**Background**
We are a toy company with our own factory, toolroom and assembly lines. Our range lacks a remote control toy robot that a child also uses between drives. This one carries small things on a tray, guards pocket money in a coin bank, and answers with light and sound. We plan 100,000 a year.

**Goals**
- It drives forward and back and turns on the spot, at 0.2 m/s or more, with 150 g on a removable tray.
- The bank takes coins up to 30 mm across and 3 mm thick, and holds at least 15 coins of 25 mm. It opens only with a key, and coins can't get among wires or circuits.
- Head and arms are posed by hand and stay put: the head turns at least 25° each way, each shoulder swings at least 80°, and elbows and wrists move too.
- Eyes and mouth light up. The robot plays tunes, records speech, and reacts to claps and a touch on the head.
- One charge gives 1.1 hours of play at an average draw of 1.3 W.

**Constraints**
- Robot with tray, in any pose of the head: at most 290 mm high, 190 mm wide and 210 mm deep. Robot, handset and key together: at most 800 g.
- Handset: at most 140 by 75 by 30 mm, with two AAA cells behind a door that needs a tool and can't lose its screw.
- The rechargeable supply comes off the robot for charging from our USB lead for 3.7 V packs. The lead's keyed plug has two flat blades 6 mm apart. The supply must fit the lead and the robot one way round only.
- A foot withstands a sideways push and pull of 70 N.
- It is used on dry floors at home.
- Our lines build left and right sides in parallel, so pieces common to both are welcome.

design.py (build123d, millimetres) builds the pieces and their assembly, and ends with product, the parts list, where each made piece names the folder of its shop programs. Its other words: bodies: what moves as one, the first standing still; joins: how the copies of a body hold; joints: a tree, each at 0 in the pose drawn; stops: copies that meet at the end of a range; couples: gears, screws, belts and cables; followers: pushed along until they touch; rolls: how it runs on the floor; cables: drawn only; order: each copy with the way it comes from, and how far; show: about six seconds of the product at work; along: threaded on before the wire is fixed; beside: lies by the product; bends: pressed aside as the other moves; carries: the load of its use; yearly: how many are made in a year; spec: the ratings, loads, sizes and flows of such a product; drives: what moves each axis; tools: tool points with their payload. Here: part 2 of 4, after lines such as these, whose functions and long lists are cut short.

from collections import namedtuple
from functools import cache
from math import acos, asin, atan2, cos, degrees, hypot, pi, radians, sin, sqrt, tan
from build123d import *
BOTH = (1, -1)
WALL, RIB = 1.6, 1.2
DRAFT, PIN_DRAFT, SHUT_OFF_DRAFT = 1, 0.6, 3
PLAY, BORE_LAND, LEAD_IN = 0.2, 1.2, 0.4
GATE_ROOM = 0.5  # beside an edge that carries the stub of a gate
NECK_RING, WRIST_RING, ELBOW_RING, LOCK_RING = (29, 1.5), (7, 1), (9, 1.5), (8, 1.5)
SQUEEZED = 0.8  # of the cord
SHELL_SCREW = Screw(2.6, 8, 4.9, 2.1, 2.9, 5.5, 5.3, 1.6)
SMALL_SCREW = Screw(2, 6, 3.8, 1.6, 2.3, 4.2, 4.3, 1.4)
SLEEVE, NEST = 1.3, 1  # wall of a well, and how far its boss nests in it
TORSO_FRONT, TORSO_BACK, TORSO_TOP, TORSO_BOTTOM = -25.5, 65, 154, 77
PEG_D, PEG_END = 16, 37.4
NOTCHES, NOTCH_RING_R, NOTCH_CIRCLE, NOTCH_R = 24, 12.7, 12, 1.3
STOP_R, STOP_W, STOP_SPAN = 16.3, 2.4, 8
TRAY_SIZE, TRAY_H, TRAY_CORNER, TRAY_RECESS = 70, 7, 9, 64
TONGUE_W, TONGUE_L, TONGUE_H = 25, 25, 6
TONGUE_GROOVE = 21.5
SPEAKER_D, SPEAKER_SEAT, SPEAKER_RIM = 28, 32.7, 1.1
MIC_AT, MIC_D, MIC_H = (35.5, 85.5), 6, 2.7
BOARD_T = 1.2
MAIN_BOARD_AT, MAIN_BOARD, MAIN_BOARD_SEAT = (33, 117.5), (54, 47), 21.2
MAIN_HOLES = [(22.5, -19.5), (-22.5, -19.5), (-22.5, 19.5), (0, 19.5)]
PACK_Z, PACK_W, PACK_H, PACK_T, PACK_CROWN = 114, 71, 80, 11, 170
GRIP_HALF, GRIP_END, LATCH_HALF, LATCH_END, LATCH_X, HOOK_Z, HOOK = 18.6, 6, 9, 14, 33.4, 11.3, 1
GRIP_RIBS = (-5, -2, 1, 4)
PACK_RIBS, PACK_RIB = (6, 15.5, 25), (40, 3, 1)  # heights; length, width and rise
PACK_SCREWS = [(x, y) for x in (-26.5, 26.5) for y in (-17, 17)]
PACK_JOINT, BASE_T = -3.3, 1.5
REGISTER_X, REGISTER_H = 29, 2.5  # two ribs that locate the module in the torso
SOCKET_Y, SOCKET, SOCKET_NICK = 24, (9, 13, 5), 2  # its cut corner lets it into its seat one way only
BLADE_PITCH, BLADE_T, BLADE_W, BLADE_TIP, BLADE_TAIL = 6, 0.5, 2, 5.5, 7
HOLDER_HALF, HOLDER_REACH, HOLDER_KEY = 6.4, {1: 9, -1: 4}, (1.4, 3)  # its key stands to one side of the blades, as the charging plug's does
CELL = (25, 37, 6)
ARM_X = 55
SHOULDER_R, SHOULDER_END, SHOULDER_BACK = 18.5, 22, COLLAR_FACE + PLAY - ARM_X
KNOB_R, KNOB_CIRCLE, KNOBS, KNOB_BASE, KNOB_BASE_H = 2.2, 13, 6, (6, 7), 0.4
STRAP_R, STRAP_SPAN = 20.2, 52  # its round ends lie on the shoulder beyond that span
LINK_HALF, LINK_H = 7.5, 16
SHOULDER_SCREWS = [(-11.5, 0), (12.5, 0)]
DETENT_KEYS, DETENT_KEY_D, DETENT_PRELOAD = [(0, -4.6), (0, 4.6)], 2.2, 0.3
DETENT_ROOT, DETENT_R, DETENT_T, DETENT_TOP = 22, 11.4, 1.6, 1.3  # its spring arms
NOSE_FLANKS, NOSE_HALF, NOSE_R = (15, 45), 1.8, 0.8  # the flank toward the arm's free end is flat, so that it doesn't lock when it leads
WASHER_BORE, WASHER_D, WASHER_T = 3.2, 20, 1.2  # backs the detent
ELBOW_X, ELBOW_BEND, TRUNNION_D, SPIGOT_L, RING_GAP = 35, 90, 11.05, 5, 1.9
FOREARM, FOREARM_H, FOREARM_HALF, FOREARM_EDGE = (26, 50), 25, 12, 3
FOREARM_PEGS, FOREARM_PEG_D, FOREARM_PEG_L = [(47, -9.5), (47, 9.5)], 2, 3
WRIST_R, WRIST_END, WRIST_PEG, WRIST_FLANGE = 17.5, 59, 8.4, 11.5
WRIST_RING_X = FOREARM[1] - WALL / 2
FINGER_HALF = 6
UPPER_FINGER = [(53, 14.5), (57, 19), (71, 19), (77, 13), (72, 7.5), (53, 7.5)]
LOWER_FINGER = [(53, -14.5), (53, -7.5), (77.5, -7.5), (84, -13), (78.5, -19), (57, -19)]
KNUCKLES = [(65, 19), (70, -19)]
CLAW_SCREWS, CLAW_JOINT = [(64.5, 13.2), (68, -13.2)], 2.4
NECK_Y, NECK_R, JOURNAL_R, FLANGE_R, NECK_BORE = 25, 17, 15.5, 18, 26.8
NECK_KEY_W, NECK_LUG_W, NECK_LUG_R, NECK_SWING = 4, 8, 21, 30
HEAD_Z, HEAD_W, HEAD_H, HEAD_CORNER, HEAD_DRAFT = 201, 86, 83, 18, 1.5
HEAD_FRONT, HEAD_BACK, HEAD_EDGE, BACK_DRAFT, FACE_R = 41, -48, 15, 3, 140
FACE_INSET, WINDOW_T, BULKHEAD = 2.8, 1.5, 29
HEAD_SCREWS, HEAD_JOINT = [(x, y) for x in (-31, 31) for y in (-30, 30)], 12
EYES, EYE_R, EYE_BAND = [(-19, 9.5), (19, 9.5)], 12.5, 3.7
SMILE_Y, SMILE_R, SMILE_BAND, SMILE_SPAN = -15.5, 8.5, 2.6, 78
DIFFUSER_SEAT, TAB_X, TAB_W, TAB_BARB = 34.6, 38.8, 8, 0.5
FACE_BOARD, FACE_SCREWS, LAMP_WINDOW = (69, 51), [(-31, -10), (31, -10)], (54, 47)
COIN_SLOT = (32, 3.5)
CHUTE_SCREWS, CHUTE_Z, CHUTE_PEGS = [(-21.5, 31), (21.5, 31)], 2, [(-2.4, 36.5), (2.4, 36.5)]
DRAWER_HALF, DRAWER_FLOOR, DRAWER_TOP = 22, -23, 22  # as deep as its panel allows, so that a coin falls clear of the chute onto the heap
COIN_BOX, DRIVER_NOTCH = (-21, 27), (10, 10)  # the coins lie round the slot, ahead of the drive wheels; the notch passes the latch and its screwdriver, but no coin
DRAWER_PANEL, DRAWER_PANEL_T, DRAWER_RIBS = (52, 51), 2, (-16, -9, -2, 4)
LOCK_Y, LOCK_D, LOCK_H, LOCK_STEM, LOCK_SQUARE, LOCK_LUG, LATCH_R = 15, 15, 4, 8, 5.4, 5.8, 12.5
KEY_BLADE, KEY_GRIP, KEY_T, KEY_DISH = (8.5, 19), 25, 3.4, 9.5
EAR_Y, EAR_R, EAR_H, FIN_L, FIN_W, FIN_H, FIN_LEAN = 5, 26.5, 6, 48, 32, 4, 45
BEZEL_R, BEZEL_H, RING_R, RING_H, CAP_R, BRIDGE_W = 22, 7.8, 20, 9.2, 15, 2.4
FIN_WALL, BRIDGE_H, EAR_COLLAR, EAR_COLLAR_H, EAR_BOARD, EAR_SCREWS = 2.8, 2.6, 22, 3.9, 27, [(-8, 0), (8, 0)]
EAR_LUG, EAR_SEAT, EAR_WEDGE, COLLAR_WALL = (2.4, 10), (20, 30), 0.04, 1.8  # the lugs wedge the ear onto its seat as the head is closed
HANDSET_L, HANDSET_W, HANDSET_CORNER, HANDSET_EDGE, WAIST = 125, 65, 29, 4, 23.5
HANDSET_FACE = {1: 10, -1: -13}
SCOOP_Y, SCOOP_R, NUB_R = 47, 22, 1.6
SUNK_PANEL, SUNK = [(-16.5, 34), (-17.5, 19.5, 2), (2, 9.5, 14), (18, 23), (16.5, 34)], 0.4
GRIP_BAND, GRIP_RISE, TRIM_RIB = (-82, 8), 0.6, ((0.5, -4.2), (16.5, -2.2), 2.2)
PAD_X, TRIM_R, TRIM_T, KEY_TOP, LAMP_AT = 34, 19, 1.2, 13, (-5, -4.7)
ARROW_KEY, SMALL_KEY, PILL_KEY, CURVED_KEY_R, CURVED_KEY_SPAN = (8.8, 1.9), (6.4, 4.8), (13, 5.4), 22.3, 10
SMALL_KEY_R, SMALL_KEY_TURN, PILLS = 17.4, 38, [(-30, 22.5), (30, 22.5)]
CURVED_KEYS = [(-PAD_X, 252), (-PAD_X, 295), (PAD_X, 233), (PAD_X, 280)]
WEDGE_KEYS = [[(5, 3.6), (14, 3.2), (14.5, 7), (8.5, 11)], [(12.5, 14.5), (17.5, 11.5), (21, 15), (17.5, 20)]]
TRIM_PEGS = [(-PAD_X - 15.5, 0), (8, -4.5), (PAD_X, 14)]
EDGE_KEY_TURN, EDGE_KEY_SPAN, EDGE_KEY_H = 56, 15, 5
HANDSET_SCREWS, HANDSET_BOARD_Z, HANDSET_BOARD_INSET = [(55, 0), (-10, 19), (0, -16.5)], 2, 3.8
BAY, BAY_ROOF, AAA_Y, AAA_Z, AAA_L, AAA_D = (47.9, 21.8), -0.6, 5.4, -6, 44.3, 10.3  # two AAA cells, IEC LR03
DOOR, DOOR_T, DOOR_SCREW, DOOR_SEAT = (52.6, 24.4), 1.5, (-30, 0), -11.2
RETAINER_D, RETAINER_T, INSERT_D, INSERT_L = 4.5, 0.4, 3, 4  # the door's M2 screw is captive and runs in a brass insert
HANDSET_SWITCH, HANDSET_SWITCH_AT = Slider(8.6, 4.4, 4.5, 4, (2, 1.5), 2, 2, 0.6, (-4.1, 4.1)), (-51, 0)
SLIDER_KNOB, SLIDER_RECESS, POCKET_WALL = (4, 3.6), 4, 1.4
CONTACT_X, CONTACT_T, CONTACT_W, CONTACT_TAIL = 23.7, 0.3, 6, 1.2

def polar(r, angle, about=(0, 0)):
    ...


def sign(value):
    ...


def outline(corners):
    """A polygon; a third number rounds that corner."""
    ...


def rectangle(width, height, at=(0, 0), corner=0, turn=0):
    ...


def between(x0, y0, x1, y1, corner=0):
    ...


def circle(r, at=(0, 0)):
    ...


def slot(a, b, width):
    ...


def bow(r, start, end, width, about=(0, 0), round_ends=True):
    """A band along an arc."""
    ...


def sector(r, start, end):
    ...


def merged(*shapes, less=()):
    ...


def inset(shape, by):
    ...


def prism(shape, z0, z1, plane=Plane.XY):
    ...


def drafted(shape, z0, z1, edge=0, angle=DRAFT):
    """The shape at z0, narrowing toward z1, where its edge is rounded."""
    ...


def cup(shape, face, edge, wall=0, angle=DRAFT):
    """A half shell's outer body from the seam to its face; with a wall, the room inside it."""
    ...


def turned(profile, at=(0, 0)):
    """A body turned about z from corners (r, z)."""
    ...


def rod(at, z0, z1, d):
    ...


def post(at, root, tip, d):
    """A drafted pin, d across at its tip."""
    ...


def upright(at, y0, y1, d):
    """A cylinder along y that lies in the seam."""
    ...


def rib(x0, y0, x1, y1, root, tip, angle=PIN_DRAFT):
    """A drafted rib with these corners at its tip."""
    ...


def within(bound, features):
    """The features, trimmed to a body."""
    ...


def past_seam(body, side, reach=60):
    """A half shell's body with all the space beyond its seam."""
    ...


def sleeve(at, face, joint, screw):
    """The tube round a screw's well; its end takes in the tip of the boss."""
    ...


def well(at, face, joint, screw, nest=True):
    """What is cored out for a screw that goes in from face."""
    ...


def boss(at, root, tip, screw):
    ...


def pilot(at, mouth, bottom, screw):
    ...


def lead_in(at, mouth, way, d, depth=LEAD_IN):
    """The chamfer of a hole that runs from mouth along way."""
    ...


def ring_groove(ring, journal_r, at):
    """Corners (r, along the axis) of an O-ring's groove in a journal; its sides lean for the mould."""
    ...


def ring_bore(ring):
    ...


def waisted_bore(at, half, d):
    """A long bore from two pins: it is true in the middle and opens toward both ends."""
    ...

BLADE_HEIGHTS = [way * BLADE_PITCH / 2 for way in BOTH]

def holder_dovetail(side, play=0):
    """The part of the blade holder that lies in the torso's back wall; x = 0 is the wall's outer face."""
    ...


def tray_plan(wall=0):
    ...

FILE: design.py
def make_tray():
    middle, half = (0, -TRAY_SIZE / 2 - 0.4), TONGUE_W / 2
    with BuildPart() as tray:
        add(drafted(tray_plan(), 0, TRAY_H, 0.8))
        add(drafted(between(-half, -5, half, TONGUE_L, 1.5), 0, TONGUE_H))
        chamfer(tray.edges().filter_by(Axis.X).filter_by_position(Axis.Y, TONGUE_L - 1, TONGUE_L + 1).sort_by(Axis.Z)[-1], 0.9)
        add(prism(outline([(TONGUE_GROOVE - 1.2, TONGUE_H), (TONGUE_GROOVE, TONGUE_H - 0.4), (TONGUE_GROOVE + 1.2, TONGUE_H)]), -half, half, Plane.YZ), mode=Mode.SUBTRACT)
        add(turned([(0, TRAY_H - 1), (TRAY_RECESS / 2 - 1.2, TRAY_H - 1), (TRAY_RECESS / 2, TRAY_H + 0.2), (0, TRAY_H + 0.2)], middle), mode=Mode.SUBTRACT)
        add(drafted(tray_plan(WALL), 0, TRAY_H - 1 - WALL + 0.2), mode=Mode.SUBTRACT)  # cored from below
        add([drafted(between(way * RIB / 2, 1, way * (half - WALL), TONGUE_L - 2), 0, TONGUE_H - WALL) for way in BOTH], mode=Mode.SUBTRACT)
        add([rib(x - 0.5, -TRAY_SIZE + 0.4, x + 0.5, -1.2, TRAY_H - 2, 0.6) for x in (0.8 - half, 0, half - 0.8)])
    return tray.part


# Battery module


def crown(crest, radius, way):
    """The cylinder across x of a curved face whose crest lies at z = crest."""
    return Solid.make_cylinder(radius, 200, Plane((-100, 0, crest - way * radius), x_dir=(0, 0, -way), z_dir=(1, 0, 0)))


def pack_outline():
    return rectangle(PACK_W, PACK_H, corner=4)


def battery_latch(side):
    """A ribbed leaf; squeezed, it draws its hook out of the torso."""
    root = 1.2 - PACK_T + 0.8
    edge = [(LATCH_X - 1.8, root - 0.8), (LATCH_X, root - 0.8), (LATCH_X, HOOK_Z), (LATCH_X + HOOK, HOOK_Z), (LATCH_X + HOOK, HOOK_Z + 0.6), (LATCH_X - 0.3, LATCH_END), (LATCH_X - 1.4, LATCH_END)]
    half = [(GRIP_HALF + 0.3, root - 1), (GRIP_HALF, GRIP_END), (LATCH_HALF + 0.2, GRIP_END), (LATCH_HALF, LATCH_END)]
    with BuildPart() as latch:
        add(prism(outline([(side * x, z) for x, z in edge]), -PACK_H, PACK_H, Plane.XZ))
        add(prism(outline(half + [(-y, z) for y, z in half[::-1]]), -PACK_W, PACK_W, Plane.YZ), mode=Mode.INTERSECT)
        add([prism(rectangle(2 * GRIP_HALF - 5, RIB, (0, z)), side * (LATCH_X - 0.5), side * (PACK_W / 2 - 0.4), Plane.YZ) for z in GRIP_RIBS])
    return latch.part


def make_battery_cover():
    with BuildPart() as room:
        add([drafted(inset(pack_outline(), WALL), 0, -PACK_T), prism(rectangle(PACK_W + 2, 2 * GRIP_HALF + 2), 0, -PACK_T)])
        add(crown(WALL - PACK_T, PACK_CROWN, -1), mode=Mode.INTERSECT)
    with BuildPart() as cover:
        add(drafted(pack_outline(), 0, -PACK_T - 1))
        add(crown(-PACK_T, PACK_CROWN, -1), mode=Mode.INTERSECT)
        fillet(cover.faces().filter_by(GeomType.CYLINDER).sort_by(SortBy.AREA)[-1].edges(), 1.2)
        long, wide, rise = PACK_RIB
        for y in PACK_RIBS:
            back = PACK_CROWN - PACK_T - sqrt(PACK_CROWN**2 - y**2)
            add(drafted(rectangle(long, wide, (0, y), 1.2), back + 0.5, back - rise, 0.6))
        add(room.part, mode=Mode.SUBTRACT)
        add([battery_latch(side) for side in BOTH] + [boss(at, 1.6 - PACK_T, PACK_JOINT, SMALL_SCREW) for at in PACK_SCREWS])
        add(rib(-0.5, SOCKET_Y - 3, 0.5, SOCKET_Y + 3, 2.7 - PACK_T, -BASE_T - SOCKET[2] - 0.1))  # backs the socket
        add([pilot(at, PACK_JOINT, PACK_JOINT - 5.3, SMALL_SCREW) for at in PACK_SCREWS], mode=Mode.SUBTRACT)
    return cover.part


def socket_outline(more=0):
    x, y = SOCKET[0] / 2 + more, SOCKET[1] / 2 + more
    return outline([(x, y), (SOCKET_NICK - x, y), (-x, y - SOCKET_NICK), (-x, -y), (x, -y)])


def make_battery_base():
    wide, high, _ = SOCKET
    plate = merged(inset(pack_outline(), WALL + GATE_ROOM), less=[rectangle(10, 2 * GRIP_HALF + 1.6, (side * (LATCH_X + 2.4), 0)) for side in BOTH])
    with BuildPart() as base:
        add(prism(plate, 0, -BASE_T))
        add([sleeve(at, -1, PACK_JOINT, SMALL_SCREW) for at in PACK_SCREWS] + [prism(rectangle(wide + 2 * RIB, high + 2 * RIB, (0, SOCKET_Y)), -1, -BASE_T - 3)])
        add([rib(side * (REGISTER_X + 0.35), -GRIP_HALF - 0.45, side * (REGISTER_X + 1.45), GRIP_HALF + 0.45, -0.5, REGISTER_H, SHUT_OFF_DRAFT) for side in BOTH])
        add([hole for at in PACK_SCREWS for hole in well(at, 0, PACK_JOINT, SMALL_SCREW)], mode=Mode.SUBTRACT)
        add(prism(socket_outline(PLAY / 2), -BASE_T, -PACK_T).moved(Location((0, SOCKET_Y))), mode=Mode.SUBTRACT)
        add([prism(rectangle(wide - 2, high - 3, (0, SOCKET_Y)), 0, -BASE_T), prism(rectangle(22, 15, (0, SOCKET_Y), 2), 0, -0.4)], mode=Mode.SUBTRACT)
    return base.part


def make_battery_socket():
    with BuildPart() as socket:
        add(prism(socket_outline(), 0, -SOCKET[2]))
        add(prism(between(-0.3, -HOLDER_KEY[0] / 2 - 0.3, HOLDER_KEY[1] + 0.3, HOLDER_KEY[0] / 2 + 0.3), 0, 0.4 - SOCKET[2]), mode=Mode.SUBTRACT)  # keyway
        add([prism(rectangle(BLADE_T, BLADE_W + 0.3, (0, way * BLADE_PITCH / 2)), 0, 0.5 - SOCKET[2]) for way in BOTH], mode=Mode.SUBTRACT)
    return socket.part


def make_lithium_cell():
    wide, long, thick = CELL
    with BuildPart() as cell:
        add(prism(rectangle(wide, long - 4.5, (0, -2.25)), 0, -thick))
        fillet(cell.edges().filter_by(Axis.Y), 1.2)
        add(prism(rectangle(wide - 3, 4.5, (0, long / 2 - 2.25)), -0.2, 0.2 - thick))  # protection board under tape
    return cell.part


def blade_outline():
    """Two shoulders anchor it in its holder; x = 0 is the torso's back."""
    w, s = BLADE_W / 2, BLADE_W
    half = [(BLADE_TIP, w - 0.4), (BLADE_TIP - 1, w), (-0.5, w), (-0.5, s), (-1.5, s), (-1.5, w), (-3.1, w), (-3.1, s), (-BLADE_TAIL, s)]
    return half + [(x, -y) for x, y in half[::-1]]


BLADE_EYE = ((2 - BLADE_TAIL, 0), 1.6)


def make_battery_blade():
    with BuildPart() as blade:
        add(prism(outline(blade_outline()), 0, BLADE_T))
        add(rod(BLADE_EYE[0], 0, BLADE_T, BLADE_EYE[1]), mode=Mode.SUBTRACT)
    return blade.part


def held_blades():
    return [make_battery_blade().moved(Location((0, y, -BLADE_T / 2))) for y in BLADE_HEIGHTS]


def make_blade_holder():
    """Moulded round both blades; it slides into the left shell's dovetail. A fin parts the tails."""
    thick, wide = HOLDER_KEY
    with BuildPart() as holder:
        for side, reach in HOLDER_REACH.items():
            add([holder_dovetail(side), drafted(between(-WALL - 1.4, -HOLDER_HALF - 1.5, -WALL - 0.15, HOLDER_HALF + 1.5), 0, side * (reach + 1), 0.4, PIN_DRAFT)])
        add(prism(outline([(-1, -thick / 2), (BLADE_TIP + 0.3, -thick / 2, 0.5), (BLADE_TIP + 0.3, thick / 2, 0.5), (-1, thick / 2)]), 0, wide))
        add(prism(between(-BLADE_TAIL - 0.5, -RIB / 2, -WALL - 1, RIB / 2), -2.5, 2.5))
        add(held_blades(), mode=Mode.SUBTRACT)
    return holder.part


def board(shape, holes, d=2.2):
    with BuildPart() as laminate:
        add(prism(shape, 0, BOARD_T))
        add([rod(at, 0, BOARD_T, d) for at in holes], mode=Mode.SUBTRACT)
    return laminate.part


def make_main_board():
    return board(rectangle(*MAIN_BOARD, corner=2), MAIN_HOLES)


def make_speaker():
    r = SPEAKER_D / 2
    with BuildPart() as speaker:
        add(turned([(0, -1.2), (4.8, -2), (r - 2, -0.5), (r - 2, 0), (r, 0), (r, -SPEAKER_RIM), (r - 2.3, -SPEAKER_RIM), (r - 2.6, -3.1), (6.75, -3.1), (6.75, -5), (0, -5)]))
        add(prism(rectangle(5, 3.6, (0, -9)), -3.1, -3.9))  # solder pads
    return speaker.part


def make_microphone():
    with BuildPart() as capsule:
        add(rod((0, 0), 0, MIC_H, MIC_D))
        fillet(capsule.edges().group_by(Axis.Z)[-1], 0.25)
        add([rod((x, 0), 0, -2, 0.4) for x in (-1.27, 1.27)])
    return capsule.part


def make_switch_body(size):
    with BuildPart() as body:
        add(prism(rectangle(size.length, size.width), 0, size.height))
        add(prism(rectangle(size.lever_size[0] + size.travel + PLAY, size.lever_size[1] + PLAY), size.height - 1, size.height), mode=Mode.SUBTRACT)
        add([prism(rectangle(size.pin, 0.4, (k * size.pitch, 0)), 0, -3.2) for k in (-1, 0, 1)] + [prism(rectangle(0.3, 1.1, (x, 0)), 0, -3) for x in size.legs])
    return body.part


def make_switch_lever(size):
    return prism(rectangle(*size.lever_size, (-size.travel / 2, 0)), size.height - 0.95, size.height + size.lever)


# Arms

PEG_Z = PEG_END - ARM_X
LINK_FLOOR = LINK_HALF - WALL


@cache
def link_outline(more=0):
    return inset(merged(sector(STRAP_R, 180 - STRAP_SPAN, 180 + STRAP_SPAN), slot((0, 0), (ELBOW_X, 0), LINK_H)), -more)


def link_notch(side):
    """Where strap and link show between the shoulder's halves."""
    return drafted(link_outline(0.2), 0, side * LINK_HALF, angle=PIN_DRAFT)


def dome(wall=0):
    r = SHOULDER_R - wall
    return turned([(0, 0), (r, 0), (r - 0.4, SHOULDER_END - wall, r - 1.5), (0, SHOULDER_END - wall)])


def make_shoulder_outer_half():
    height = SHOULDER_END - SHOULDER_R + sqrt(SHOULDER_R**2 - KNOB_CIRCLE**2)
    with BuildPart() as half:
        add(dome())
        for k in range(KNOBS):
            x, y = polar(KNOB_CIRCLE, 360 * k / KNOBS)
            add(turned([(0, height - 5), (KNOB_R + 0.1, height - 5), (KNOB_R, height + 2.4, KNOB_R - 0.2), (0, height + 2.4)], (0.96 * x, 0.96 * y)))
            add(within(dome(-KNOB_BASE_H), drafted(rectangle(*KNOB_BASE, (x, y), 2.9, 360 * k / KNOBS), height - 7, SHOULDER_END + 1)))
        add(dome(WALL), mode=Mode.SUBTRACT)
        add(link_notch(1), mode=Mode.SUBTRACT)
        add(within(dome(WALL / 2), [boss(at, SHOULDER_END, LINK_HALF, SMALL_SCREW) for at in SHOULDER_SCREWS]))
        add([pilot(at, LINK_HALF, LINK_HALF + 6, SMALL_SCREW) for at in SHOULDER_SCREWS], mode=Mode.SUBTRACT)
    return half.part


def shoulder_drum(wall=0):
    with BuildPart() as drum:
        add(cup(circle(SHOULDER_R), SHOULDER_BACK, 0.8, wall))
        add(drafted(circle(PEG_D / 2 - wall), SHOULDER_BACK + WALL + 0.5, PEG_Z + wall, angle=PIN_DRAFT))
    return drum.part


def make_shoulder_inner_half():
    with BuildPart() as half:
        add(shoulder_drum())
        add(shoulder_drum(WALL), mode=Mode.SUBTRACT)
        add(link_notch(-1), mode=Mode.SUBTRACT)
        add([post(at, SHOULDER_BACK + 1, LINK_HALF, SMALL_SCREW.well + 2) for at in SHOULDER_SCREWS] + [boss((0, 0), PEG_Z + 1, PEG_Z + 7.5, SHELL_SCREW)])
        add(drafted(bow(STOP_R, 180 - STOP_SPAN, 180 + STOP_SPAN, STOP_W), SHOULDER_BACK + 0.5, SHOULDER_BACK - 2.2, angle=PIN_DRAFT))
        add([hole for at in SHOULDER_SCREWS for hole in well(at, SHOULDER_BACK + 1.9, LINK_HALF, SMALL_SCREW, False)], mode=Mode.SUBTRACT)
        add([pilot((0, 0), PEG_Z, PEG_Z + 8, SHELL_SCREW)] + [rod(at, PEG_Z, PEG_Z + WALL + 0.1, DETENT_KEY_D + 0.1) for at in DETENT_KEYS], mode=Mode.SUBTRACT)
    return half.part


def detent_nose():
    """A wedge on +y whose flanks press on the two edges of a notch."""
    seat = (NOTCH_RING_R**2 + NOTCH_CIRCLE**2 - NOTCH_R**2) / (2 * NOTCH_CIRCLE)
    edge, (flat, steep) = sqrt(NOTCH_RING_R**2 - seat**2), [tan(radians(angle)) for angle in NOSE_FLANKS]
    flank = lambda x: (x, seat + DETENT_PRELOAD + min(flat * (edge + x), steep * (edge - x)))
    crest, foot = edge * (steep - flat) / (steep + flat), DETENT_R - DETENT_T / 2
    return outline([(*flank(crest), NOSE_R), (*flank(-NOSE_HALF), 0.6), (-NOSE_HALF, foot, 0.6), (0, foot), flank(NOSE_HALF + 0.4)])


def make_shoulder_detent():
    """With its washer it keeps the peg in. Two spring arms click into the collar's notches; one leads while the other trails, so it holds alike both ways."""
    with BuildSketch() as arms:
        add([bow(DETENT_R, DETENT_ROOT, 90, DETENT_T), detent_nose()])
        mirror(about=Plane.XZ)
    with BuildPart() as detent:
        add(prism(merged(circle(PEG_D / 2 + 1.3), *[slot(polar(8, way * DETENT_ROOT), polar(DETENT_R - 0.6, way * DETENT_ROOT), 2.6) for way in BOTH]), -WALL, 0))
        add(prism(arms.sketch, -WALL, DETENT_TOP))
        add([rod(at, 0, WALL, DETENT_KEY_D) for at in DETENT_KEYS])
        add(rod((0, 0), -WALL, 0, SHELL_SCREW.clear), mode=Mode.SUBTRACT)
    return detent.part


def make_detent_washer():
    return prism(merged(circle(WASHER_D / 2), less=[circle(WASHER_BORE / 2)]), 0, WASHER_T)


def strap_band():
    """The ring in which the strap's round ends lie."""
    with BuildPart() as band:
        add(drafted(circle(STRAP_R), -LINK_HALF, LINK_HALF, angle=PIN_DRAFT))
        add(drafted(circle(SHOULDER_R + 0.4), LINK_HALF, -LINK_HALF, angle=PIN_DRAFT), mode=Mode.SUBTRACT)
    return band.part


def make_elbow_link():
    """The strap round the shoulder's back and the short upper arm."""
    ends = [Solid.make_cylinder(LINK_HALF - 0.7, 2 * STRAP_R, Plane((0, 0, 0), z_dir=(*polar(1, 180 + way * STRAP_SPAN), 0))) for way in BOTH]
    with BuildPart() as link:
        add(drafted(link_outline(), -LINK_HALF, LINK_HALF, 0.7, PIN_DRAFT))
        add(within(strap_band(), ends))
        add(drafted(link_outline(-WALL), -LINK_HALF, LINK_FLOOR, angle=PIN_DRAFT), mode=Mode.SUBTRACT)
        add(post((ELBOW_X, 0), LINK_FLOOR, -LINK_HALF, ring_bore(ELBOW_RING) + 2 * WALL))
        add(waisted_bore((ELBOW_X, 0), LINK_HALF, ring_bore(ELBOW_RING)) + [rod(at, LINK_FLOOR, LINK_HALF, SMALL_SCREW.well + 2.2) for at in SHOULDER_SCREWS], mode=Mode.SUBTRACT)
        add([lead_in((ELBOW_X, 0), way * LINK_HALF, -way, ring_bore(ELBOW_RING)) for way in BOTH], mode=Mode.SUBTRACT)
    return link.part


def forearm_body(wall=0):
    return cup(between(FOREARM[0], -FOREARM_H / 2, FOREARM[1], FOREARM_H / 2, FOREARM_EDGE + 0.4), FOREARM_HALF, FOREARM_EDGE, wall)


def forearm_notches():
    """The link's way out, whose ends stop the elbow, and the wrist's bore."""
    edge = LINK_H / 2 + PLAY
    return [
        drafted(between(FOREARM[0] - 2, -FOREARM_H, ELBOW_X + edge, edge), 0, LINK_HALF + 0.3, angle=PIN_DRAFT),
        Solid.make_cylinder(ring_bore(WRIST_RING) / 2, 5, Plane((FOREARM[1] - 3, 0, 0), z_dir=(1, 0, 0))),
    ]


def forearm_half(pegged):
    """The halves are cemented round link and claw, and two tight pegs hold them shut meanwhile. Their trunnions meet in a spigot;
    the O-ring on it presses outward on the link's bore, and puts no load on the seam."""
    back, front, top = *FOREARM, FOREARM_H / 2
    elbow, floor, spigot = (ELBOW_X, 0), FOREARM_HALF - WALL, ELBOW_RING[0]
    with BuildPart() as half:
        add(forearm_body())
        add(drafted(outline([(back + 4, -5), (back + 8, -8.5), (front - 4, -8.5), (front - 4, 8.5), (back + 8, 8.5), (back + 4, 5)]), FOREARM_HALF - 1, FOREARM_HALF + 0.6, 0.4))
        add(drafted(between(back + 4, top - 1, front - 3.5, top + 0.6), 0, 5))
        add(forearm_body(WALL), mode=Mode.SUBTRACT)
        add(forearm_notches(), mode=Mode.SUBTRACT)
        add(post(elbow, floor + 0.5, RING_GAP / 2, TRUNNION_D))
        add([prism(slot(polar(5, a, elbow), polar(LINK_H / 2, a, elbow), RIB), floor + 0.5, LINK_HALF + PLAY) for a in (45, -45)])
        add(within(forearm_body(WALL / 2), [post(at, FOREARM_HALF, 0, FOREARM_PEG_D + (1.4 if pegged else 2.2)) for at in FOREARM_PEGS]))
        if pegged:
            add([drafted(circle(FOREARM_PEG_D / 2, at), 0, -FOREARM_PEG_L, LEAD_IN) for at in FOREARM_PEGS])
            add([rod(elbow, RING_GAP / 2, -RING_GAP / 2, spigot), drafted(circle(spigot / 2, elbow), -RING_GAP / 2, -SPIGOT_L, LEAD_IN, PIN_DRAFT)])
            add(post(elbow, -SPIGOT_L, floor, spigot - 2.3), mode=Mode.SUBTRACT)
        else:
            add([post(at, 0, 2 * FOREARM_PEG_L, FOREARM_PEG_D - 0.16) for at in FOREARM_PEGS] + [post(elbow, 0, floor, spigot - 0.1)], mode=Mode.SUBTRACT)
    return half.part


def make_forearm_right_half():
    return forearm_half(False)


def make_forearm_left_half():
    return mirrored(forearm_half(True))


def mirrored(part):
    with BuildPart() as other:
        add(part)
        mirror(about=Plane.XY, mode=Mode.REPLACE)
    return other.part


@cache
def claw_body(wall=0):
    """Half of the wrist disc with its flanged peg, and of the two fingers."""
    back, peg = FOREARM[1] + PLAY, WRIST_PEG / 2
    flange = FOREARM[1] - WALL - 0.3
    if wall:
        profile = [(back + wall, 0), (back + wall + 1.1, WRIST_R - wall), (WRIST_END - wall - 0.9, WRIST_R - wall - 0.6, 3), (WRIST_END - wall, 0)]
    else:
        profile = [(flange - 2, 0), (flange - 2, 1.2), (flange - 1.7, WRIST_FLANGE / 2), (flange - 0.15, WRIST_FLANGE / 2), (flange, peg)]
        profile += [corner[::-1] for corner in ring_groove(WRIST_RING, peg, WRIST_RING_X)]
        profile += [(back, peg), (back + 1, WRIST_R, 0.8), (WRIST_END - 1, WRIST_R - 0.6, 4.6), (WRIST_END, 0)]
    with BuildPart() as body:
        revolve(outline(profile), Axis.X, 180)
        add([cup(outline(finger), FINGER_HALF, 0.6 * (not wall), wall) for finger in (UPPER_FINGER, LOWER_FINGER)])
    return body.part


@cache
def claw_half(screwed):
    """screwed: the half on the inner side, which has the wells."""
    with BuildPart() as half:
        add(claw_body())
        add([rib(x - 0.4, y - 0.45 * sign(y), x + 0.4, y + sign(y), FINGER_HALF + 1, -0.5) for x, y in KNUCKLES], mode=Mode.SUBTRACT)
        add(claw_body(WALL), mode=Mode.SUBTRACT)
        if screwed:
            add(within(claw_body(WALL / 2), [post(at, FINGER_HALF, CLAW_JOINT - NEST, 9.2) for at in CLAW_SCREWS]))
            add([hole for at in CLAW_SCREWS for hole in well(at, FINGER_HALF, CLAW_JOINT, SMALL_SCREW)], mode=Mode.SUBTRACT)
        else:
            add([boss(at, FINGER_HALF - 1, -CLAW_JOINT, SMALL_SCREW) for at in CLAW_SCREWS])
            add([pilot(at, -CLAW_JOINT, FINGER_HALF - WALL, SMALL_SCREW) for at in CLAW_SCREWS], mode=Mode.SUBTRACT)
    return half.part


def make_right_claw_outer_half():
    return claw_half(False)


def make_right_claw_inner_half():
    return mirrored(claw_half(True))


def make_left_claw_outer_half():
    return mirrored(claw_half(False))


def make_left_claw_inner_half():
    return claw_half(True)


def make_o_ring(bore, cord):
    with BuildPart() as ring:
        Torus((bore + cord) / 2, cord / 2)
    return ring.part


# Neck and head

HEAD_FLOOR = -HEAD_H / 2
BULKHEAD_BACK = BULKHEAD - WALL
BAFFLE_CREST = HEAD_FRONT - PLAY - WINDOW_T - 0.1
NECK_RING_Y = HEAD_FLOOR + 1.2
VAULT_BACK, VAULT_FRONT = HEAD_BACK + WALL + PLAY, WALL + GATE_ROOM + 0.1 - COIN_BOX[0]
VAULT_FLARE = (VAULT_FRONT - VAULT_BACK) * tan(radians(DRAFT))
CHUTE_TOP, HOOD_FRONT = HEAD_H / 2 - WALL - 0.6, HEAD_BACK + 6.5
UPWARD = Location((0, 0, 0), (-90, 0, 0))  # its z is the head's y
NECK_FOOT, NECK_TOP = TORSO_TOP - HEAD_Z - WALL - 2.3, HEAD_FLOOR + WALL + 3.4


def neck_bore(beyond=1):
    foot = NECK_FOOT - 1
    high, r = NECK_TOP + beyond - foot, NECK_BORE / 2 - 0.15
    return Solid.make_cone(r, r + high * tan(radians(PIN_DRAFT)), high, Plane((0, foot, 0), z_dir=(0, 1, 0)))


def make_neck():
    """A hollow spool: keyed to the torso below, with a stop lug inside the head."""
    torso, bore, lean = TORSO_TOP - HEAD_Z, NECK_BORE / 2, 0.5
    profile = [(bore - 1, NECK_FOOT), (FLANGE_R, NECK_FOOT + lean), (FLANGE_R, torso - WALL - 0.45), (JOURNAL_R, torso - WALL - 0.3), (JOURNAL_R, torso), (NECK_R, torso + 0.1)]
    profile += [(NECK_R, HEAD_FLOOR - 0.1), (JOURNAL_R, HEAD_FLOOR), *ring_groove(NECK_RING, JOURNAL_R, NECK_RING_Y), (JOURNAL_R, HEAD_FLOOR + WALL + 0.95)]
    profile += [(FLANGE_R, HEAD_FLOOR + WALL + 1.1), (FLANGE_R, NECK_TOP - lean), (bore - 1, NECK_TOP)]
    with BuildPart() as neck:
        revolve(outline(profile), Axis.Y)
        add(drafted(between(-NECK_LUG_W / 2, HEAD_FLOOR + WALL + 1.15, NECK_LUG_W / 2, NECK_TOP - lean), bore + 1.5, NECK_LUG_R))
        add([prism(between(-NECK_KEY_W / 2, torso - WALL - 1, NECK_KEY_W / 2, torso + 0.5), way * (bore + 1), way * (NECK_R - PLAY)) for way in BOTH])
        add(neck_bore(), mode=Mode.SUBTRACT)
    return neck.part


def head_outline(wall=0):
    return rectangle(HEAD_W - 2 * wall, HEAD_H - 2 * wall, corner=HEAD_CORNER - wall)


@cache
def head_back_body(wall=0):
    return cup(head_outline(), HEAD_BACK, HEAD_EDGE, wall, BACK_DRAFT)


def head_notches(side):
    """What lies in the seam: the neck, the coin slot and the ears' square collars."""
    collar = EAR_COLLAR / 2 + 0.1
    return [
        upright(0, HEAD_FLOOR - 2, HEAD_FLOOR + WALL + 1.5, ring_bore(NECK_RING)),
        prism(rectangle(COIN_SLOT[0], 6, (0, HEAD_H / 2)), 0, side * COIN_SLOT[1] / 2),
        *[rib(way * (HEAD_W / 2 - 3), EAR_Y - collar, way * (HEAD_W / 2 + 3), EAR_Y + collar, 0, side * collar, SHUT_OFF_DRAFT) for way in BOTH],
    ]


def ear_seats(side):
    """Flat pads under the ears."""
    long, wide = EAR_SEAT
    return [drafted(between(way * (HEAD_W / 2 - WALL + 0.1), EAR_Y - wide / 2, way * HEAD_W / 2, EAR_Y + wide / 2), 0, side * long, angle=PIN_DRAFT) for way in BOTH]


def make_head_front_shell():
    root = BULKHEAD - 1
    stop = NECK_LUG_W / 2 * cos(radians(NECK_SWING)) + NECK_LUG_R * sin(radians(NECK_SWING))
    with BuildPart() as shell:
        add(drafted(head_outline(), 0, HEAD_FRONT + 1, angle=HEAD_DRAFT))
        add(crown(HEAD_FRONT, FACE_R, 1), mode=Mode.INTERSECT)
        add(drafted(head_outline(WALL), 0, BULKHEAD_BACK, angle=HEAD_DRAFT), mode=Mode.SUBTRACT)
        add(drafted(head_outline(FACE_INSET), HEAD_FRONT + 1, BULKHEAD, angle=PIN_DRAFT), mode=Mode.SUBTRACT)
        openings = [rectangle(*LAMP_WINDOW, corner=3)] + [between(way * (TAB_X - 2.4), -TAB_W / 2 - 0.4, way * (TAB_X + 0.05), TAB_W / 2 + 0.4) for way in BOTH]
        add([prism(opening, BULKHEAD_BACK, BULKHEAD) for opening in openings] + [rod(at, BULKHEAD_BACK, BULKHEAD, SHELL_SCREW.clear) for at in FACE_SCREWS], mode=Mode.SUBTRACT)
        add([boss(at, root, HEAD_JOINT, SHELL_SCREW) for at in HEAD_SCREWS] + [boss(at, root, CHUTE_Z + WALL, SMALL_SCREW) for at in CHUTE_SCREWS])
        add([pilot(at, HEAD_JOINT, BULKHEAD_BACK, SHELL_SCREW) for at in HEAD_SCREWS] + [pilot(at, CHUTE_Z + WALL, CHUTE_Z + 14, SMALL_SCREW) for at in CHUTE_SCREWS], mode=Mode.SUBTRACT)
        add([rib(way * (stop + 0.05), HEAD_FLOOR + 1.3, way * (stop + 2), NECK_TOP + 0.5, root, 14) for way in BOTH])  # the neck's stops
        ramps = [rib(way * (HEAD_W / 2 - WALL), EAR_Y - 5.5, way * (HEAD_W / 2 - 1), EAR_Y + 5.5, root, 0, BACK_DRAFT) for way in BOTH]  # for the ears' lugs, as steep as the back shell's wall
        add([within(drafted(head_outline(WALL / 2), 0, root, angle=HEAD_DRAFT), ramps), *ear_seats(1)])
        add(head_notches(1), mode=Mode.SUBTRACT)
    return shell.part


def drawer_way(more=0):
    return between(-DRAWER_HALF - 0.3 - more, DRAWER_FLOOR - PLAY - more, DRAWER_HALF + 0.3 + more, DRAWER_TOP + PLAY + more, 0.4 + more)


def make_head_back_shell():
    """Its back, with the drawer's opening and the screw wells."""
    wall, mouth = HEAD_BACK + WALL, VAULT_FLARE + WALL + PLAY
    lip = merged(drawer_way(mouth + RIB), less=[drawer_way(mouth), between(-HEAD_W, DRAWER_TOP - 2, HEAD_W, HEAD_H), between(-4, -HEAD_H, 4, 0)])  # takes the coin chute's open end, clear of its gate
    with BuildPart() as shell:
        add([head_back_body(), *ear_seats(-1)])
        add(head_back_body(WALL), mode=Mode.SUBTRACT)
        add([drafted(corner, wall - 0.3, wall + 2.5, 0.4) for corner in lip.faces()])
        add(within(past_seam(head_back_body(WALL / 2), -1), [sleeve(at, HEAD_BACK, HEAD_JOINT, SHELL_SCREW) for at in HEAD_SCREWS]))
        add([hole for at in HEAD_SCREWS for hole in well(at, HEAD_BACK + 1, HEAD_JOINT, SHELL_SCREW)], mode=Mode.SUBTRACT)
        add([prism(drawer_way(-0.05), HEAD_BACK, wall), *head_notches(-1)], mode=Mode.SUBTRACT)
    return shell.part


def face_layer(shape, crest, thickness):
    """A curved plate that is concentric with the face."""
    with BuildPart() as layer:
        add(drafted(shape, BULKHEAD, HEAD_FRONT + 1, angle=PIN_DRAFT))
        add(face_crown(crest), mode=Mode.INTERSECT)
        add(face_crown(crest - thickness), mode=Mode.SUBTRACT)
    return layer.part


def face_crown(crest):
    return crown(crest, FACE_R - HEAD_FRONT + crest, 1)


def make_face_window():
    ledge, root = BULKHEAD_BACK - 0.15, HEAD_FRONT - 1
    tab = [(TAB_X - 1.4, root), (TAB_X, root), (TAB_X, ledge), (TAB_X + TAB_BARB, ledge), (TAB_X + TAB_BARB, ledge - 0.5), (TAB_X - 0.2, ledge - 2.2), (TAB_X - 1.1, ledge - 2.2)]
    with BuildPart() as tabs:
        add([prism(outline([(way * x, z) for x, z in tab]), -TAB_W, TAB_W, Plane.XZ) for way in BOTH])
        add(drafted(rectangle(HEAD_W, TAB_W), root, ledge - 3), mode=Mode.INTERSECT)
    with BuildPart() as window:
        add([face_layer(head_outline(FACE_INSET + GATE_ROOM), HEAD_FRONT - PLAY, WINDOW_T), tabs.part])
    return window.part


def smile_outline(more=0):
    return bow(SMILE_R, 270 - SMILE_SPAN, 270 + SMILE_SPAN, SMILE_BAND + 2 * more, (0, SMILE_Y))


def light_slots():
    """The openings in which the diffusers lie, each with a nick for the stub of the gate."""
    rings = [merged(circle(EYE_R + 0.15, at), rectangle(2 * GATE_ROOM + PLAY, 3, polar(EYE_R, 0, at)), less=[circle(EYE_R - EYE_BAND - 0.15, at)]) for at in EYES]
    smile = merged(smile_outline(0.15), rectangle(3, 2 * GATE_ROOM + PLAY, (0, SMILE_Y - SMILE_R - SMILE_BAND / 2)))
    return [drafted(shape, HEAD_FRONT, DIFFUSER_SEAT, angle=PIN_DRAFT) for shape in [*rings, smile]]

def spoke(centre, r0, r1, angle):
    """A thin web in line with the lamp's rays."""
    return rib(r0, -0.5, r1, 0.5, HEAD_FRONT, DIFFUSER_SEAT - 1.8).moved(Location(centre, angle))


def make_light_baffle():
    """A lamp stands at the centre of each eye and of the smile's arc, and only spokes lie between it and the diffuser."""
    plate = merged(head_outline(FACE_INSET + 0.35), less=[rectangle(8, TAB_W + 1, (way * (TAB_X + 1.8), 0)) for way in BOTH])
    smile, chin = (0, SMILE_Y), SMILE_R + SMILE_BAND / 2 + 0.7
    with BuildPart() as back:  # light wells, and spokes that carry the diffusers and the eyes' centres
        for at in EYES:
            add(drafted(merged(circle(EYE_R + 1.5, at), less=[circle(EYE_R - 0.15, at)]), HEAD_FRONT, BULKHEAD, angle=PIN_DRAFT))
            add([spoke(at, EYE_R - EYE_BAND - 2.5, EYE_R + 0.6, a) for a in (45, 135, 225, 315)])
        add(drafted(bow(chin, 270 - SMILE_SPAN, 270 + SMILE_SPAN, 1.7, smile, False), HEAD_FRONT, DIFFUSER_SEAT - 3, angle=PIN_DRAFT))
        add([spoke(smile, SMILE_R - SMILE_BAND / 2 - 1.6, chin, 270 + a) for a in (-60, -20, 20, 60)])
        add([boss(at, HEAD_FRONT, BULKHEAD, SHELL_SCREW) for at in FACE_SCREWS])
        add(face_crown(BAFFLE_CREST - 0.5), mode=Mode.INTERSECT)
    with BuildPart() as baffle:
        add([face_layer(plate, BAFFLE_CREST, WINDOW_T), back.part])
        add(light_slots() + [pilot(at, BULKHEAD, BULKHEAD + 8, SHELL_SCREW) for at in FACE_SCREWS], mode=Mode.SUBTRACT)
    return baffle.part


def diffuser(shape):
    with BuildPart() as light:
        add(drafted(shape, DIFFUSER_SEAT, HEAD_FRONT, angle=PIN_DRAFT))
        add(face_crown(BAFFLE_CREST), mode=Mode.INTERSECT)
    return light.part


def make_eye_diffuser():
    at = (0, EYES[0][1])
    return diffuser(merged(circle(EYE_R, at), less=[circle(EYE_R - EYE_BAND, at)]))


def make_smile_diffuser():
    return diffuser(smile_outline())


def make_face_board():
    return board(rectangle(*FACE_BOARD, corner=3), FACE_SCREWS, SHELL_SCREW.clear)


def vault(wall):
    """The sleeve in which the drawer runs; without a wall, the room in it."""
    return drafted(drawer_way(VAULT_FLARE + wall), VAULT_BACK, VAULT_FRONT + wall)


def latch_room(more=0):
    return drafted(between(-LATCH_R - 0.6 - more, LOCK_Y, LATCH_R + 0.6 + more, LOCK_Y + LATCH_R + 0.6 + more), VAULT_BACK, HOOD_FRONT + more)


def coin_way():
    return drafted(rectangle(COIN_SLOT[0] + 0.8, 2 * CHUTE_Z), CHUTE_TOP, DRAWER_TOP, angle=PIN_DRAFT).moved(UPWARD)


def make_coin_chute():
    """A closed way from the slot into a closed sleeve round the drawer: a coin can leave only by the drawer's opening, and meets no electrics."""
    half, front, roof = COIN_SLOT[0] / 2 + 0.4 + WALL, CHUTE_Z + WALL, DRAWER_TOP + 1
    with BuildPart() as tube:
        add(drafted(between(-half - 0.1, -front - 1, half + 0.1, front), roof, CHUTE_TOP, angle=PIN_DRAFT).moved(UPWARD))
        add(prism(rectangle(HEAD_W, HEAD_H), front, front + 2), mode=Mode.SUBTRACT)
    hood = drafted(between(-LATCH_R - 0.6 - WALL, -HOOD_FRONT - WALL, LATCH_R + 0.6 + WALL, -VAULT_BACK - 1.3), roof, LOCK_Y + LATCH_R + 0.6 + WALL)
    with BuildPart() as chute:
        add([vault(WALL), tube.part, hood.moved(UPWARD), prism(slot(*CHUTE_SCREWS, 6.5), CHUTE_Z, front)])
        add([rod(at, front, front + 3, 1.6) for at in CHUTE_PEGS])
        add([vault(0), latch_room(), coin_way(), prism(between(-3, roof + 1.5, 3, 34), 0, front)], mode=Mode.SUBTRACT)  # the last is the window for the switch's leaf
        add([rod(at, CHUTE_Z, front, SMALL_SCREW.clear) for at in CHUTE_SCREWS], mode=Mode.SUBTRACT)
    return chute.part


def make_coin_switch_body():
    y, front = CHUTE_PEGS[0][1], CHUTE_Z + WALL
    with BuildPart() as body:
        add(prism(rectangle(8.4, 4, (0, y)), front, front + 3))
        add([rod(at, front, front + 3, 1.8) for at in CHUTE_PEGS], mode=Mode.SUBTRACT)
    return body.part


def make_coin_switch_leaf():
    y, z = CHUTE_PEGS[0][1] - 2, CHUTE_Z + WALL + 1.5
    return prism(outline([(y, z), (y, z + 0.12), (y - 9, -1.13), (y - 9, -1.25)]), -1.5, 1.5, Plane.YZ)


def make_touch_foil():
    return prism(rectangle(32, 18), 0, 0.1)


# Coin drawer: x across, y to the rear from the head's seam, z up from its centre but for its edge

PANEL_IN = 0.1 - HEAD_BACK
PANEL_OUT = PANEL_IN + DRAWER_PANEL_T
DRAWER_L = PANEL_IN - COIN_BOX[0] + WALL
REARWARD = Plane((0, 0, 0), x_dir=(-1, 0, 0), z_dir=(0, 1, 0))


def driver_notch():
    wide, deep = DRIVER_NOTCH
    return rib(-wide / 2, COIN_BOX[0] - 3, wide / 2, COIN_BOX[1] + 3, DRAWER_TOP, DRAWER_TOP - deep, SHUT_OFF_DRAFT)


def drawer_bay(more=0):
    """The open frame between the coin box and the panel, where the latch works."""
    return drafted(between(WALL - DRAWER_HALF - more, COIN_BOX[1] + RIB - more, DRAWER_HALF - WALL + more, PANEL_IN + more, 0.8), DRAWER_TOP, DRAWER_FLOOR, angle=PIN_DRAFT)


def make_coin_drawer():
    half, low, high = DRAWER_PANEL[0] / 2, 0.5 - DRAWER_PANEL[1] / 2, 0.5 + DRAWER_PANEL[1] / 2
    lean = lambda z: abs(z - DRAWER_TOP) * tan(radians(PIN_DRAFT))
    edge = [(half - lean(low), low, 4), (half, DRAWER_TOP), (half - lean(high), high, 4)]
    box = between(-DRAWER_HALF, PANEL_IN - DRAWER_L, DRAWER_HALF, PANEL_OUT - 0.3, 1.8)
    with BuildPart() as drawer:
        add(prism(outline(edge + [(-c[0], *c[1:]) for c in edge[::-1]]), PANEL_IN, PANEL_OUT, REARWARD))
        add(prism(outline([(PANEL_IN, DRAWER_TOP), (PANEL_IN + lean(high), high), (PANEL_OUT, high), (PANEL_OUT, low), (PANEL_IN + lean(low), low)]), -half, half, Plane.YZ), mode=Mode.INTERSECT)
        add(drafted(box, DRAWER_TOP, DRAWER_FLOOR, angle=PIN_DRAFT))
        add([drafted(between(WALL - DRAWER_HALF, COIN_BOX[0], DRAWER_HALF - WALL, COIN_BOX[1], 0.8), DRAWER_TOP, DRAWER_FLOOR + WALL, angle=PIN_DRAFT), drawer_bay()], mode=Mode.SUBTRACT)
        add(driver_notch(), mode=Mode.SUBTRACT)
        add([prism(slot((-14, z), (14, z), 1.8), PANEL_OUT, PANEL_OUT + 0.8, REARWARD) for z in DRAWER_RIBS])
        add(prism(lock_hole(), PANEL_IN - 1, PANEL_OUT + 1, REARWARD), mode=Mode.SUBTRACT)
    return drawer.part


def lock_hole():
    """The barrel's bore, and the quarter turn that its lug may make."""
    lug = degrees(asin(1.1 / LOCK_LUG))
    return merged(circle(LOCK_STEM / 2 + 0.1), sector(LOCK_LUG + 0.3, 90 - lug, 180 + lug)).moved(Location((0, LOCK_Y)))


LATCH_FACE = -DRAWER_PANEL_T - SQUEEZED * LOCK_RING[1]  # lock pieces: z to the rear from the panel's outer face
LATCH_SEAT = LATCH_FACE - 3


def make_lock_barrel():
    with BuildPart() as barrel:
        add(drafted(circle(LOCK_D / 2), 0, LOCK_H, 0.8))
        add([rod((0, 0), 0, LATCH_FACE, LOCK_STEM), prism(rectangle(LOCK_SQUARE, LOCK_SQUARE), LATCH_FACE, LATCH_SEAT)])
        add(prism(outline([(0, 0), polar(LOCK_LUG, 80), polar(LOCK_LUG, 100)]), 0, 0.4 - DRAWER_PANEL_T))
        add([prism(rectangle(KEY_T + 0.3, KEY_BLADE[0] + 0.3), LOCK_H - 3, LOCK_H), pilot((0, 0), LATCH_SEAT, LATCH_SEAT + 5.3, SMALL_SCREW)], mode=Mode.SUBTRACT)
    return barrel.part


def make_drawer_latch():
    back, catch = LATCH_SEAT - SMALL_SCREW.floor, -DRAWER_PANEL_T - WALL - 0.7
    with BuildPart() as latch:
        add(drafted(circle(6), back, LATCH_FACE))
        add(prism(between(-3.5, 0, 3.5, LATCH_R, 1.5), back, catch))
        add([prism(rectangle(LOCK_SQUARE + 0.1, LOCK_SQUARE + 0.1), LATCH_SEAT, LATCH_FACE), rod((0, 0), back, LATCH_SEAT, SMALL_SCREW.clear)], mode=Mode.SUBTRACT)
    return latch.part


def make_drawer_key():
    wide, long = KEY_BLADE
    r = KEY_GRIP / 2
    eye, half = (0, r + 2), [(wide / 2, -r - long, 1), (wide / 2, -r - 1.5, 3), (r, 3 - r, 6), (r, r - 2, 6), (3, r + 0.5)]
    with BuildPart() as key:
        add(drafted(merged(outline(half + [(-c[0], *c[1:]) for c in half[::-1]]), circle(4, eye), less=[circle(1.8, eye)]), 0, KEY_T))
        add(rod((0, 0), KEY_T - 0.3, KEY_T, 2 * KEY_DISH + 1), mode=Mode.SUBTRACT)
        add([prism(rectangle(2 * sqrt(KEY_DISH**2 - y**2), 1.2, (0, y)), KEY_T - 0.8, KEY_T) for y in (-7.5, -5, -2.5, 0, 2.5, 5, 7.5)], mode=Mode.SUBTRACT)
        add([prism(between(2 - wide / 2, -r - top, wide / 2 - 2, -r - foot), KEY_T - 0.8, KEY_T) for top, foot in ((0.5, 4.5), (5.5, 12.5), (13.5, long - 2))], mode=Mode.SUBTRACT)
    return key.part


# Ears


def ear_body(wall=0):
    with BuildPart() as body:
        add([cup(circle(EAR_R), EAR_H, 3.5, wall), cup(slot((0, 0), (FIN_L, 0), FIN_W), FIN_H, 2.2, wall and FIN_WALL)])
    return body.part


LUG_TURNS = [FIN_LEAN + 90 * k for k in range(4)]


def lug_windows():
    """What the mould reaches through the floor to form the lugs' sloping faces."""
    root, (reach, wide) = EAR_COLLAR / 2, EAR_LUG
    face = lambda x: EAR_WEDGE - WALL - x * tan(radians(BACK_DRAFT))
    tip = root + reach
    side = [(root - 0.2, WALL), (root, face(root)), (tip - LEAD_IN, face(tip - LEAD_IN)), (tip + 0.1, face(tip) - LEAD_IN), (tip + 0.3, WALL)]
    return [prism(outline(side), -wide / 2 - 0.1, wide / 2 + 0.1, Plane.XZ).moved(Location((0, 0), turn)) for turn in LUG_TURNS]


def make_ear():
    reach, wide = EAR_LUG
    with BuildPart() as ear:
        add([ear_body(), drafted(circle(BEZEL_R), 0, BEZEL_H, 0.8)])
        add(ear_body(WALL - 0.1), mode=Mode.SUBTRACT)
        add(post((0, 0), EAR_H - 1, 0, 2 * (BEZEL_R - 0.3)))
        add(post((0, 0), BEZEL_H, WALL, 2 * (RING_R + GATE_ROOM)), mode=Mode.SUBTRACT)
        add(drafted(rectangle(EAR_COLLAR, EAR_COLLAR, turn=FIN_LEAN), 0, -EAR_COLLAR_H, angle=PIN_DRAFT))
        add([prism(rectangle(EAR_COLLAR + 2 * reach, wide, turn=turn), 0, -EAR_COLLAR_H) for turn in LUG_TURNS[:2]])
        add([drafted(rectangle(EAR_COLLAR - 2 * COLLAR_WALL, EAR_COLLAR - 2 * COLLAR_WALL, turn=FIN_LEAN), WALL, -EAR_COLLAR_H), *lug_windows()], mode=Mode.SUBTRACT)
    return ear.part


def make_ear_light_ring():
    with BuildPart() as ring:
        add(turned([(RING_R - 1.4, WALL), (RING_R, WALL), (RING_R - 0.15, RING_H, 0.9), (CAP_R + 0.1, RING_H), (CAP_R + 0.1, RING_H - 2.3), (RING_R - 1.55, RING_H - 2.3)]))
        add(prism(rectangle(3 * RING_R, BRIDGE_W + PLAY), RING_H - BRIDGE_H, RING_H), mode=Mode.SUBTRACT)
    return ring.part


def make_ear_cap():
    """Its two ribs stand on the ear's floor, its screws hold the board, and its two bridges hold the light ring down."""
    with BuildPart() as cap:
        add([prism(between(way * (CAP_R - 3), -BRIDGE_W / 2, way * (RING_R - PLAY), BRIDGE_W / 2), RING_H - BRIDGE_H, RING_H + 0.1) for way in BOTH])
        add(drafted(circle(CAP_R), RING_H - 1.2, RING_H + 0.4, 0.25))
        add([boss(at, RING_H - 1, -EAR_COLLAR_H, SMALL_SCREW) for at in EAR_SCREWS])
        add([rib(x + sign(x), -0.55, sign(x) * (CAP_R + 2), 0.55, RING_H - 1, WALL) for x, _ in EAR_SCREWS])
        add([pilot(at, -EAR_COLLAR_H, RING_H - 1.2, SMALL_SCREW) for at in EAR_SCREWS], mode=Mode.SUBTRACT)
    return cap.part


EAR_HOLES = [polar(x, FIN_LEAN) for x, _ in EAR_SCREWS]


def make_ear_board():
    return board(rectangle(EAR_BOARD, EAR_BOARD, corner=2), EAR_HOLES)


# Handset

LOBE = (HANDSET_L / 2 - HANDSET_CORNER, HANDSET_W / 2 - HANDSET_CORNER)
MAT_TOP = HANDSET_FACE[1] - WALL
DOOR_TAB = DOOR_SEAT + SMALL_SCREW.floor
INSERT_FACE = DOOR_TAB + RETAINER_T + 0.1
HANDSET_JOINT = HANDSET_BOARD_Z - NEST
CONTACTS = [(x, y) for x in (-CONTACT_X, CONTACT_X) for y in (-AAA_Y, AAA_Y)]
SWITCH_PINS = [(HANDSET_SWITCH_AT[0], HANDSET_SWITCH_AT[1] + y) for y in (-HANDSET_SWITCH.pitch, 0, HANDSET_SWITCH.pitch, *HANDSET_SWITCH.legs)]
CONTACT_DRILLS, SWITCH_DRILLS, LAMP_DRILLS = (1.4, 0.7, 0.7, 1.4), (0.9, 0.9, 0.9, 1.2, 1.2), (0.9, 0.9)
SLIDER_FLANGE = HANDSET_BOARD_Z - HANDSET_FACE[-1] - SLIDER_RECESS - POCKET_WALL - 0.15  # switch and slider have z downward from the board
LAMP_PINS = [(LAMP_AT[0] + way * 1.27, LAMP_AT[1]) for way in (-1, 1)]


def handset_outline():
    x, y = HANDSET_L / 2, HANDSET_W / 2
    right = [(9, -WAIST, 20), (25, -y, 20), (x, -y, HANDSET_CORNER), (x, y, HANDSET_CORNER)]
    return outline(right + [(-a, b, r) for a, b, r in right[::-1]])


@cache
def handset_body(side, wall=0):
    face = HANDSET_FACE[side]
    with BuildPart() as body:
        add(cup(handset_outline(), face, HANDSET_EDGE, wall))
        add(drafted(circle(SCOOP_R + wall + 0.3, (0, SCOOP_Y)), face + side, -side), mode=Mode.SUBTRACT)
        if not wall:
            add(turned([(0, 0), (NUB_R, 0), (NUB_R - 0.1, side * NUB_R, NUB_R - 0.3), (0, side * NUB_R)], (0, SCOOP_Y - SCOOP_R)))
            for way in BOTH:
                start, end = sorted(90 - way * (90 - a) for a in GRIP_BAND)
                add(drafted(bow(HANDSET_CORNER - 0.3, start, end, 2 * GRIP_RISE + 0.6, (way * LOBE[0], -LOBE[1]), False), 0, face - side * (HANDSET_EDGE + 0.3)))
    return body.part


@cache
def key_outlines():
    """The sixteen keys on the face."""
    r, gap = ARROW_KEY
    arrow = merged(circle(r), less=[between(-2 * r, -2 * r, 2 * r, gap)])
    keys = [arrow.moved(Location((x, 0), turn)) for x, turn in ((-PAD_X, 0), (-PAD_X, 180), (PAD_X, 90), (PAD_X, 270))]
    for x, turn in ((-PAD_X, 180), (PAD_X, 0)):
        keys += [rectangle(*SMALL_KEY, polar(SMALL_KEY_R, a, (x, 0)), 1.2, a) for a in (turn - SMALL_KEY_TURN, turn + SMALL_KEY_TURN)]
    keys += [rectangle(*PILL_KEY, at, PILL_KEY[1] / 2 - 0.2) for at in PILLS]
    keys += [bow(CURVED_KEY_R, a - CURVED_KEY_SPAN, a + CURVED_KEY_SPAN, PILL_KEY[1], (x, 0)) for x, a in CURVED_KEYS]
    return keys + [outline([(*corner, 1) for corner in wedge]) for wedge in WEDGE_KEYS]


def key_centres():
    return [(round(centre.X, 1), round(centre.Y, 1)) for centre in [key.face().center() for key in key_outlines()]]


def edge_key_notches():
    spans = [(EDGE_KEY_TURN, LOBE), (180 - EDGE_KEY_TURN, (-LOBE[0], LOBE[1]))]
    return [drafted(bow(HANDSET_CORNER, a - EDGE_KEY_SPAN - 0.9, a + EDGE_KEY_SPAN + 0.9, 6, at, False), 0, EDGE_KEY_H + PLAY, angle=SHUT_OFF_DRAFT) for a, at in spans]


def make_handset_top_shell():
    top = HANDSET_FACE[1]
    with BuildPart() as shell:
        add(handset_body(1))
        add(handset_body(1, WALL), mode=Mode.SUBTRACT)
        add([boss(at, top - 1, HANDSET_JOINT, SMALL_SCREW) for at in HANDSET_SCREWS])
        add([pilot(at, HANDSET_JOINT, MAT_TOP, SMALL_SCREW) for at in HANDSET_SCREWS], mode=Mode.SUBTRACT)
        add([prism(inset(key, -0.25), MAT_TOP, top) for key in key_outlines()] + [prism(outline(SUNK_PANEL), top - SUNK, top)], mode=Mode.SUBTRACT)
        add([rod(LAMP_AT, MAT_TOP, top, 3.2), *[rod(at, MAT_TOP, top, 2.1) for at in TRIM_PEGS], *edge_key_notches()], mode=Mode.SUBTRACT)
    return shell.part


def handset_pockets(wall=0):
    """Cell bay, door seat and switch recess, all open to the back; with a wall, the bodies round them."""
    back = HANDSET_FACE[-1] + wall
    return [
        rib(-BAY[0] / 2 - wall, -BAY[1] / 2 - wall, BAY[0] / 2 + wall, BAY[1] / 2 + wall, back, BAY_ROOF + wall),
        prism(rectangle(DOOR[0] + 0.3 + 2 * wall, DOOR[1] + 0.3 + 2 * wall), back, HANDSET_FACE[-1] + DOOR_T + wall),
        post(DOOR_SCREW, back, DOOR_TAB + wall, 7.3 + 2 * wall),
        prism(between(DOOR_SCREW[0], -3.65 - wall, -DOOR[0] / 2, 3.65 + wall), back, HANDSET_FACE[-1] + DOOR_T + wall),
        drafted(rectangle(8 + 2 * wall, 16 + 2 * wall, HANDSET_SWITCH_AT, 1.5 + wall), back, HANDSET_FACE[-1] + SLIDER_RECESS + wall),
    ]


def door_catch():
    return rib(BAY[0] / 2 - 1, -2.3, DOOR[0] / 2 + 3, 2.3, HANDSET_BOARD_Z, HANDSET_FACE[-1] + WALL - 0.2, SHUT_OFF_DRAFT)
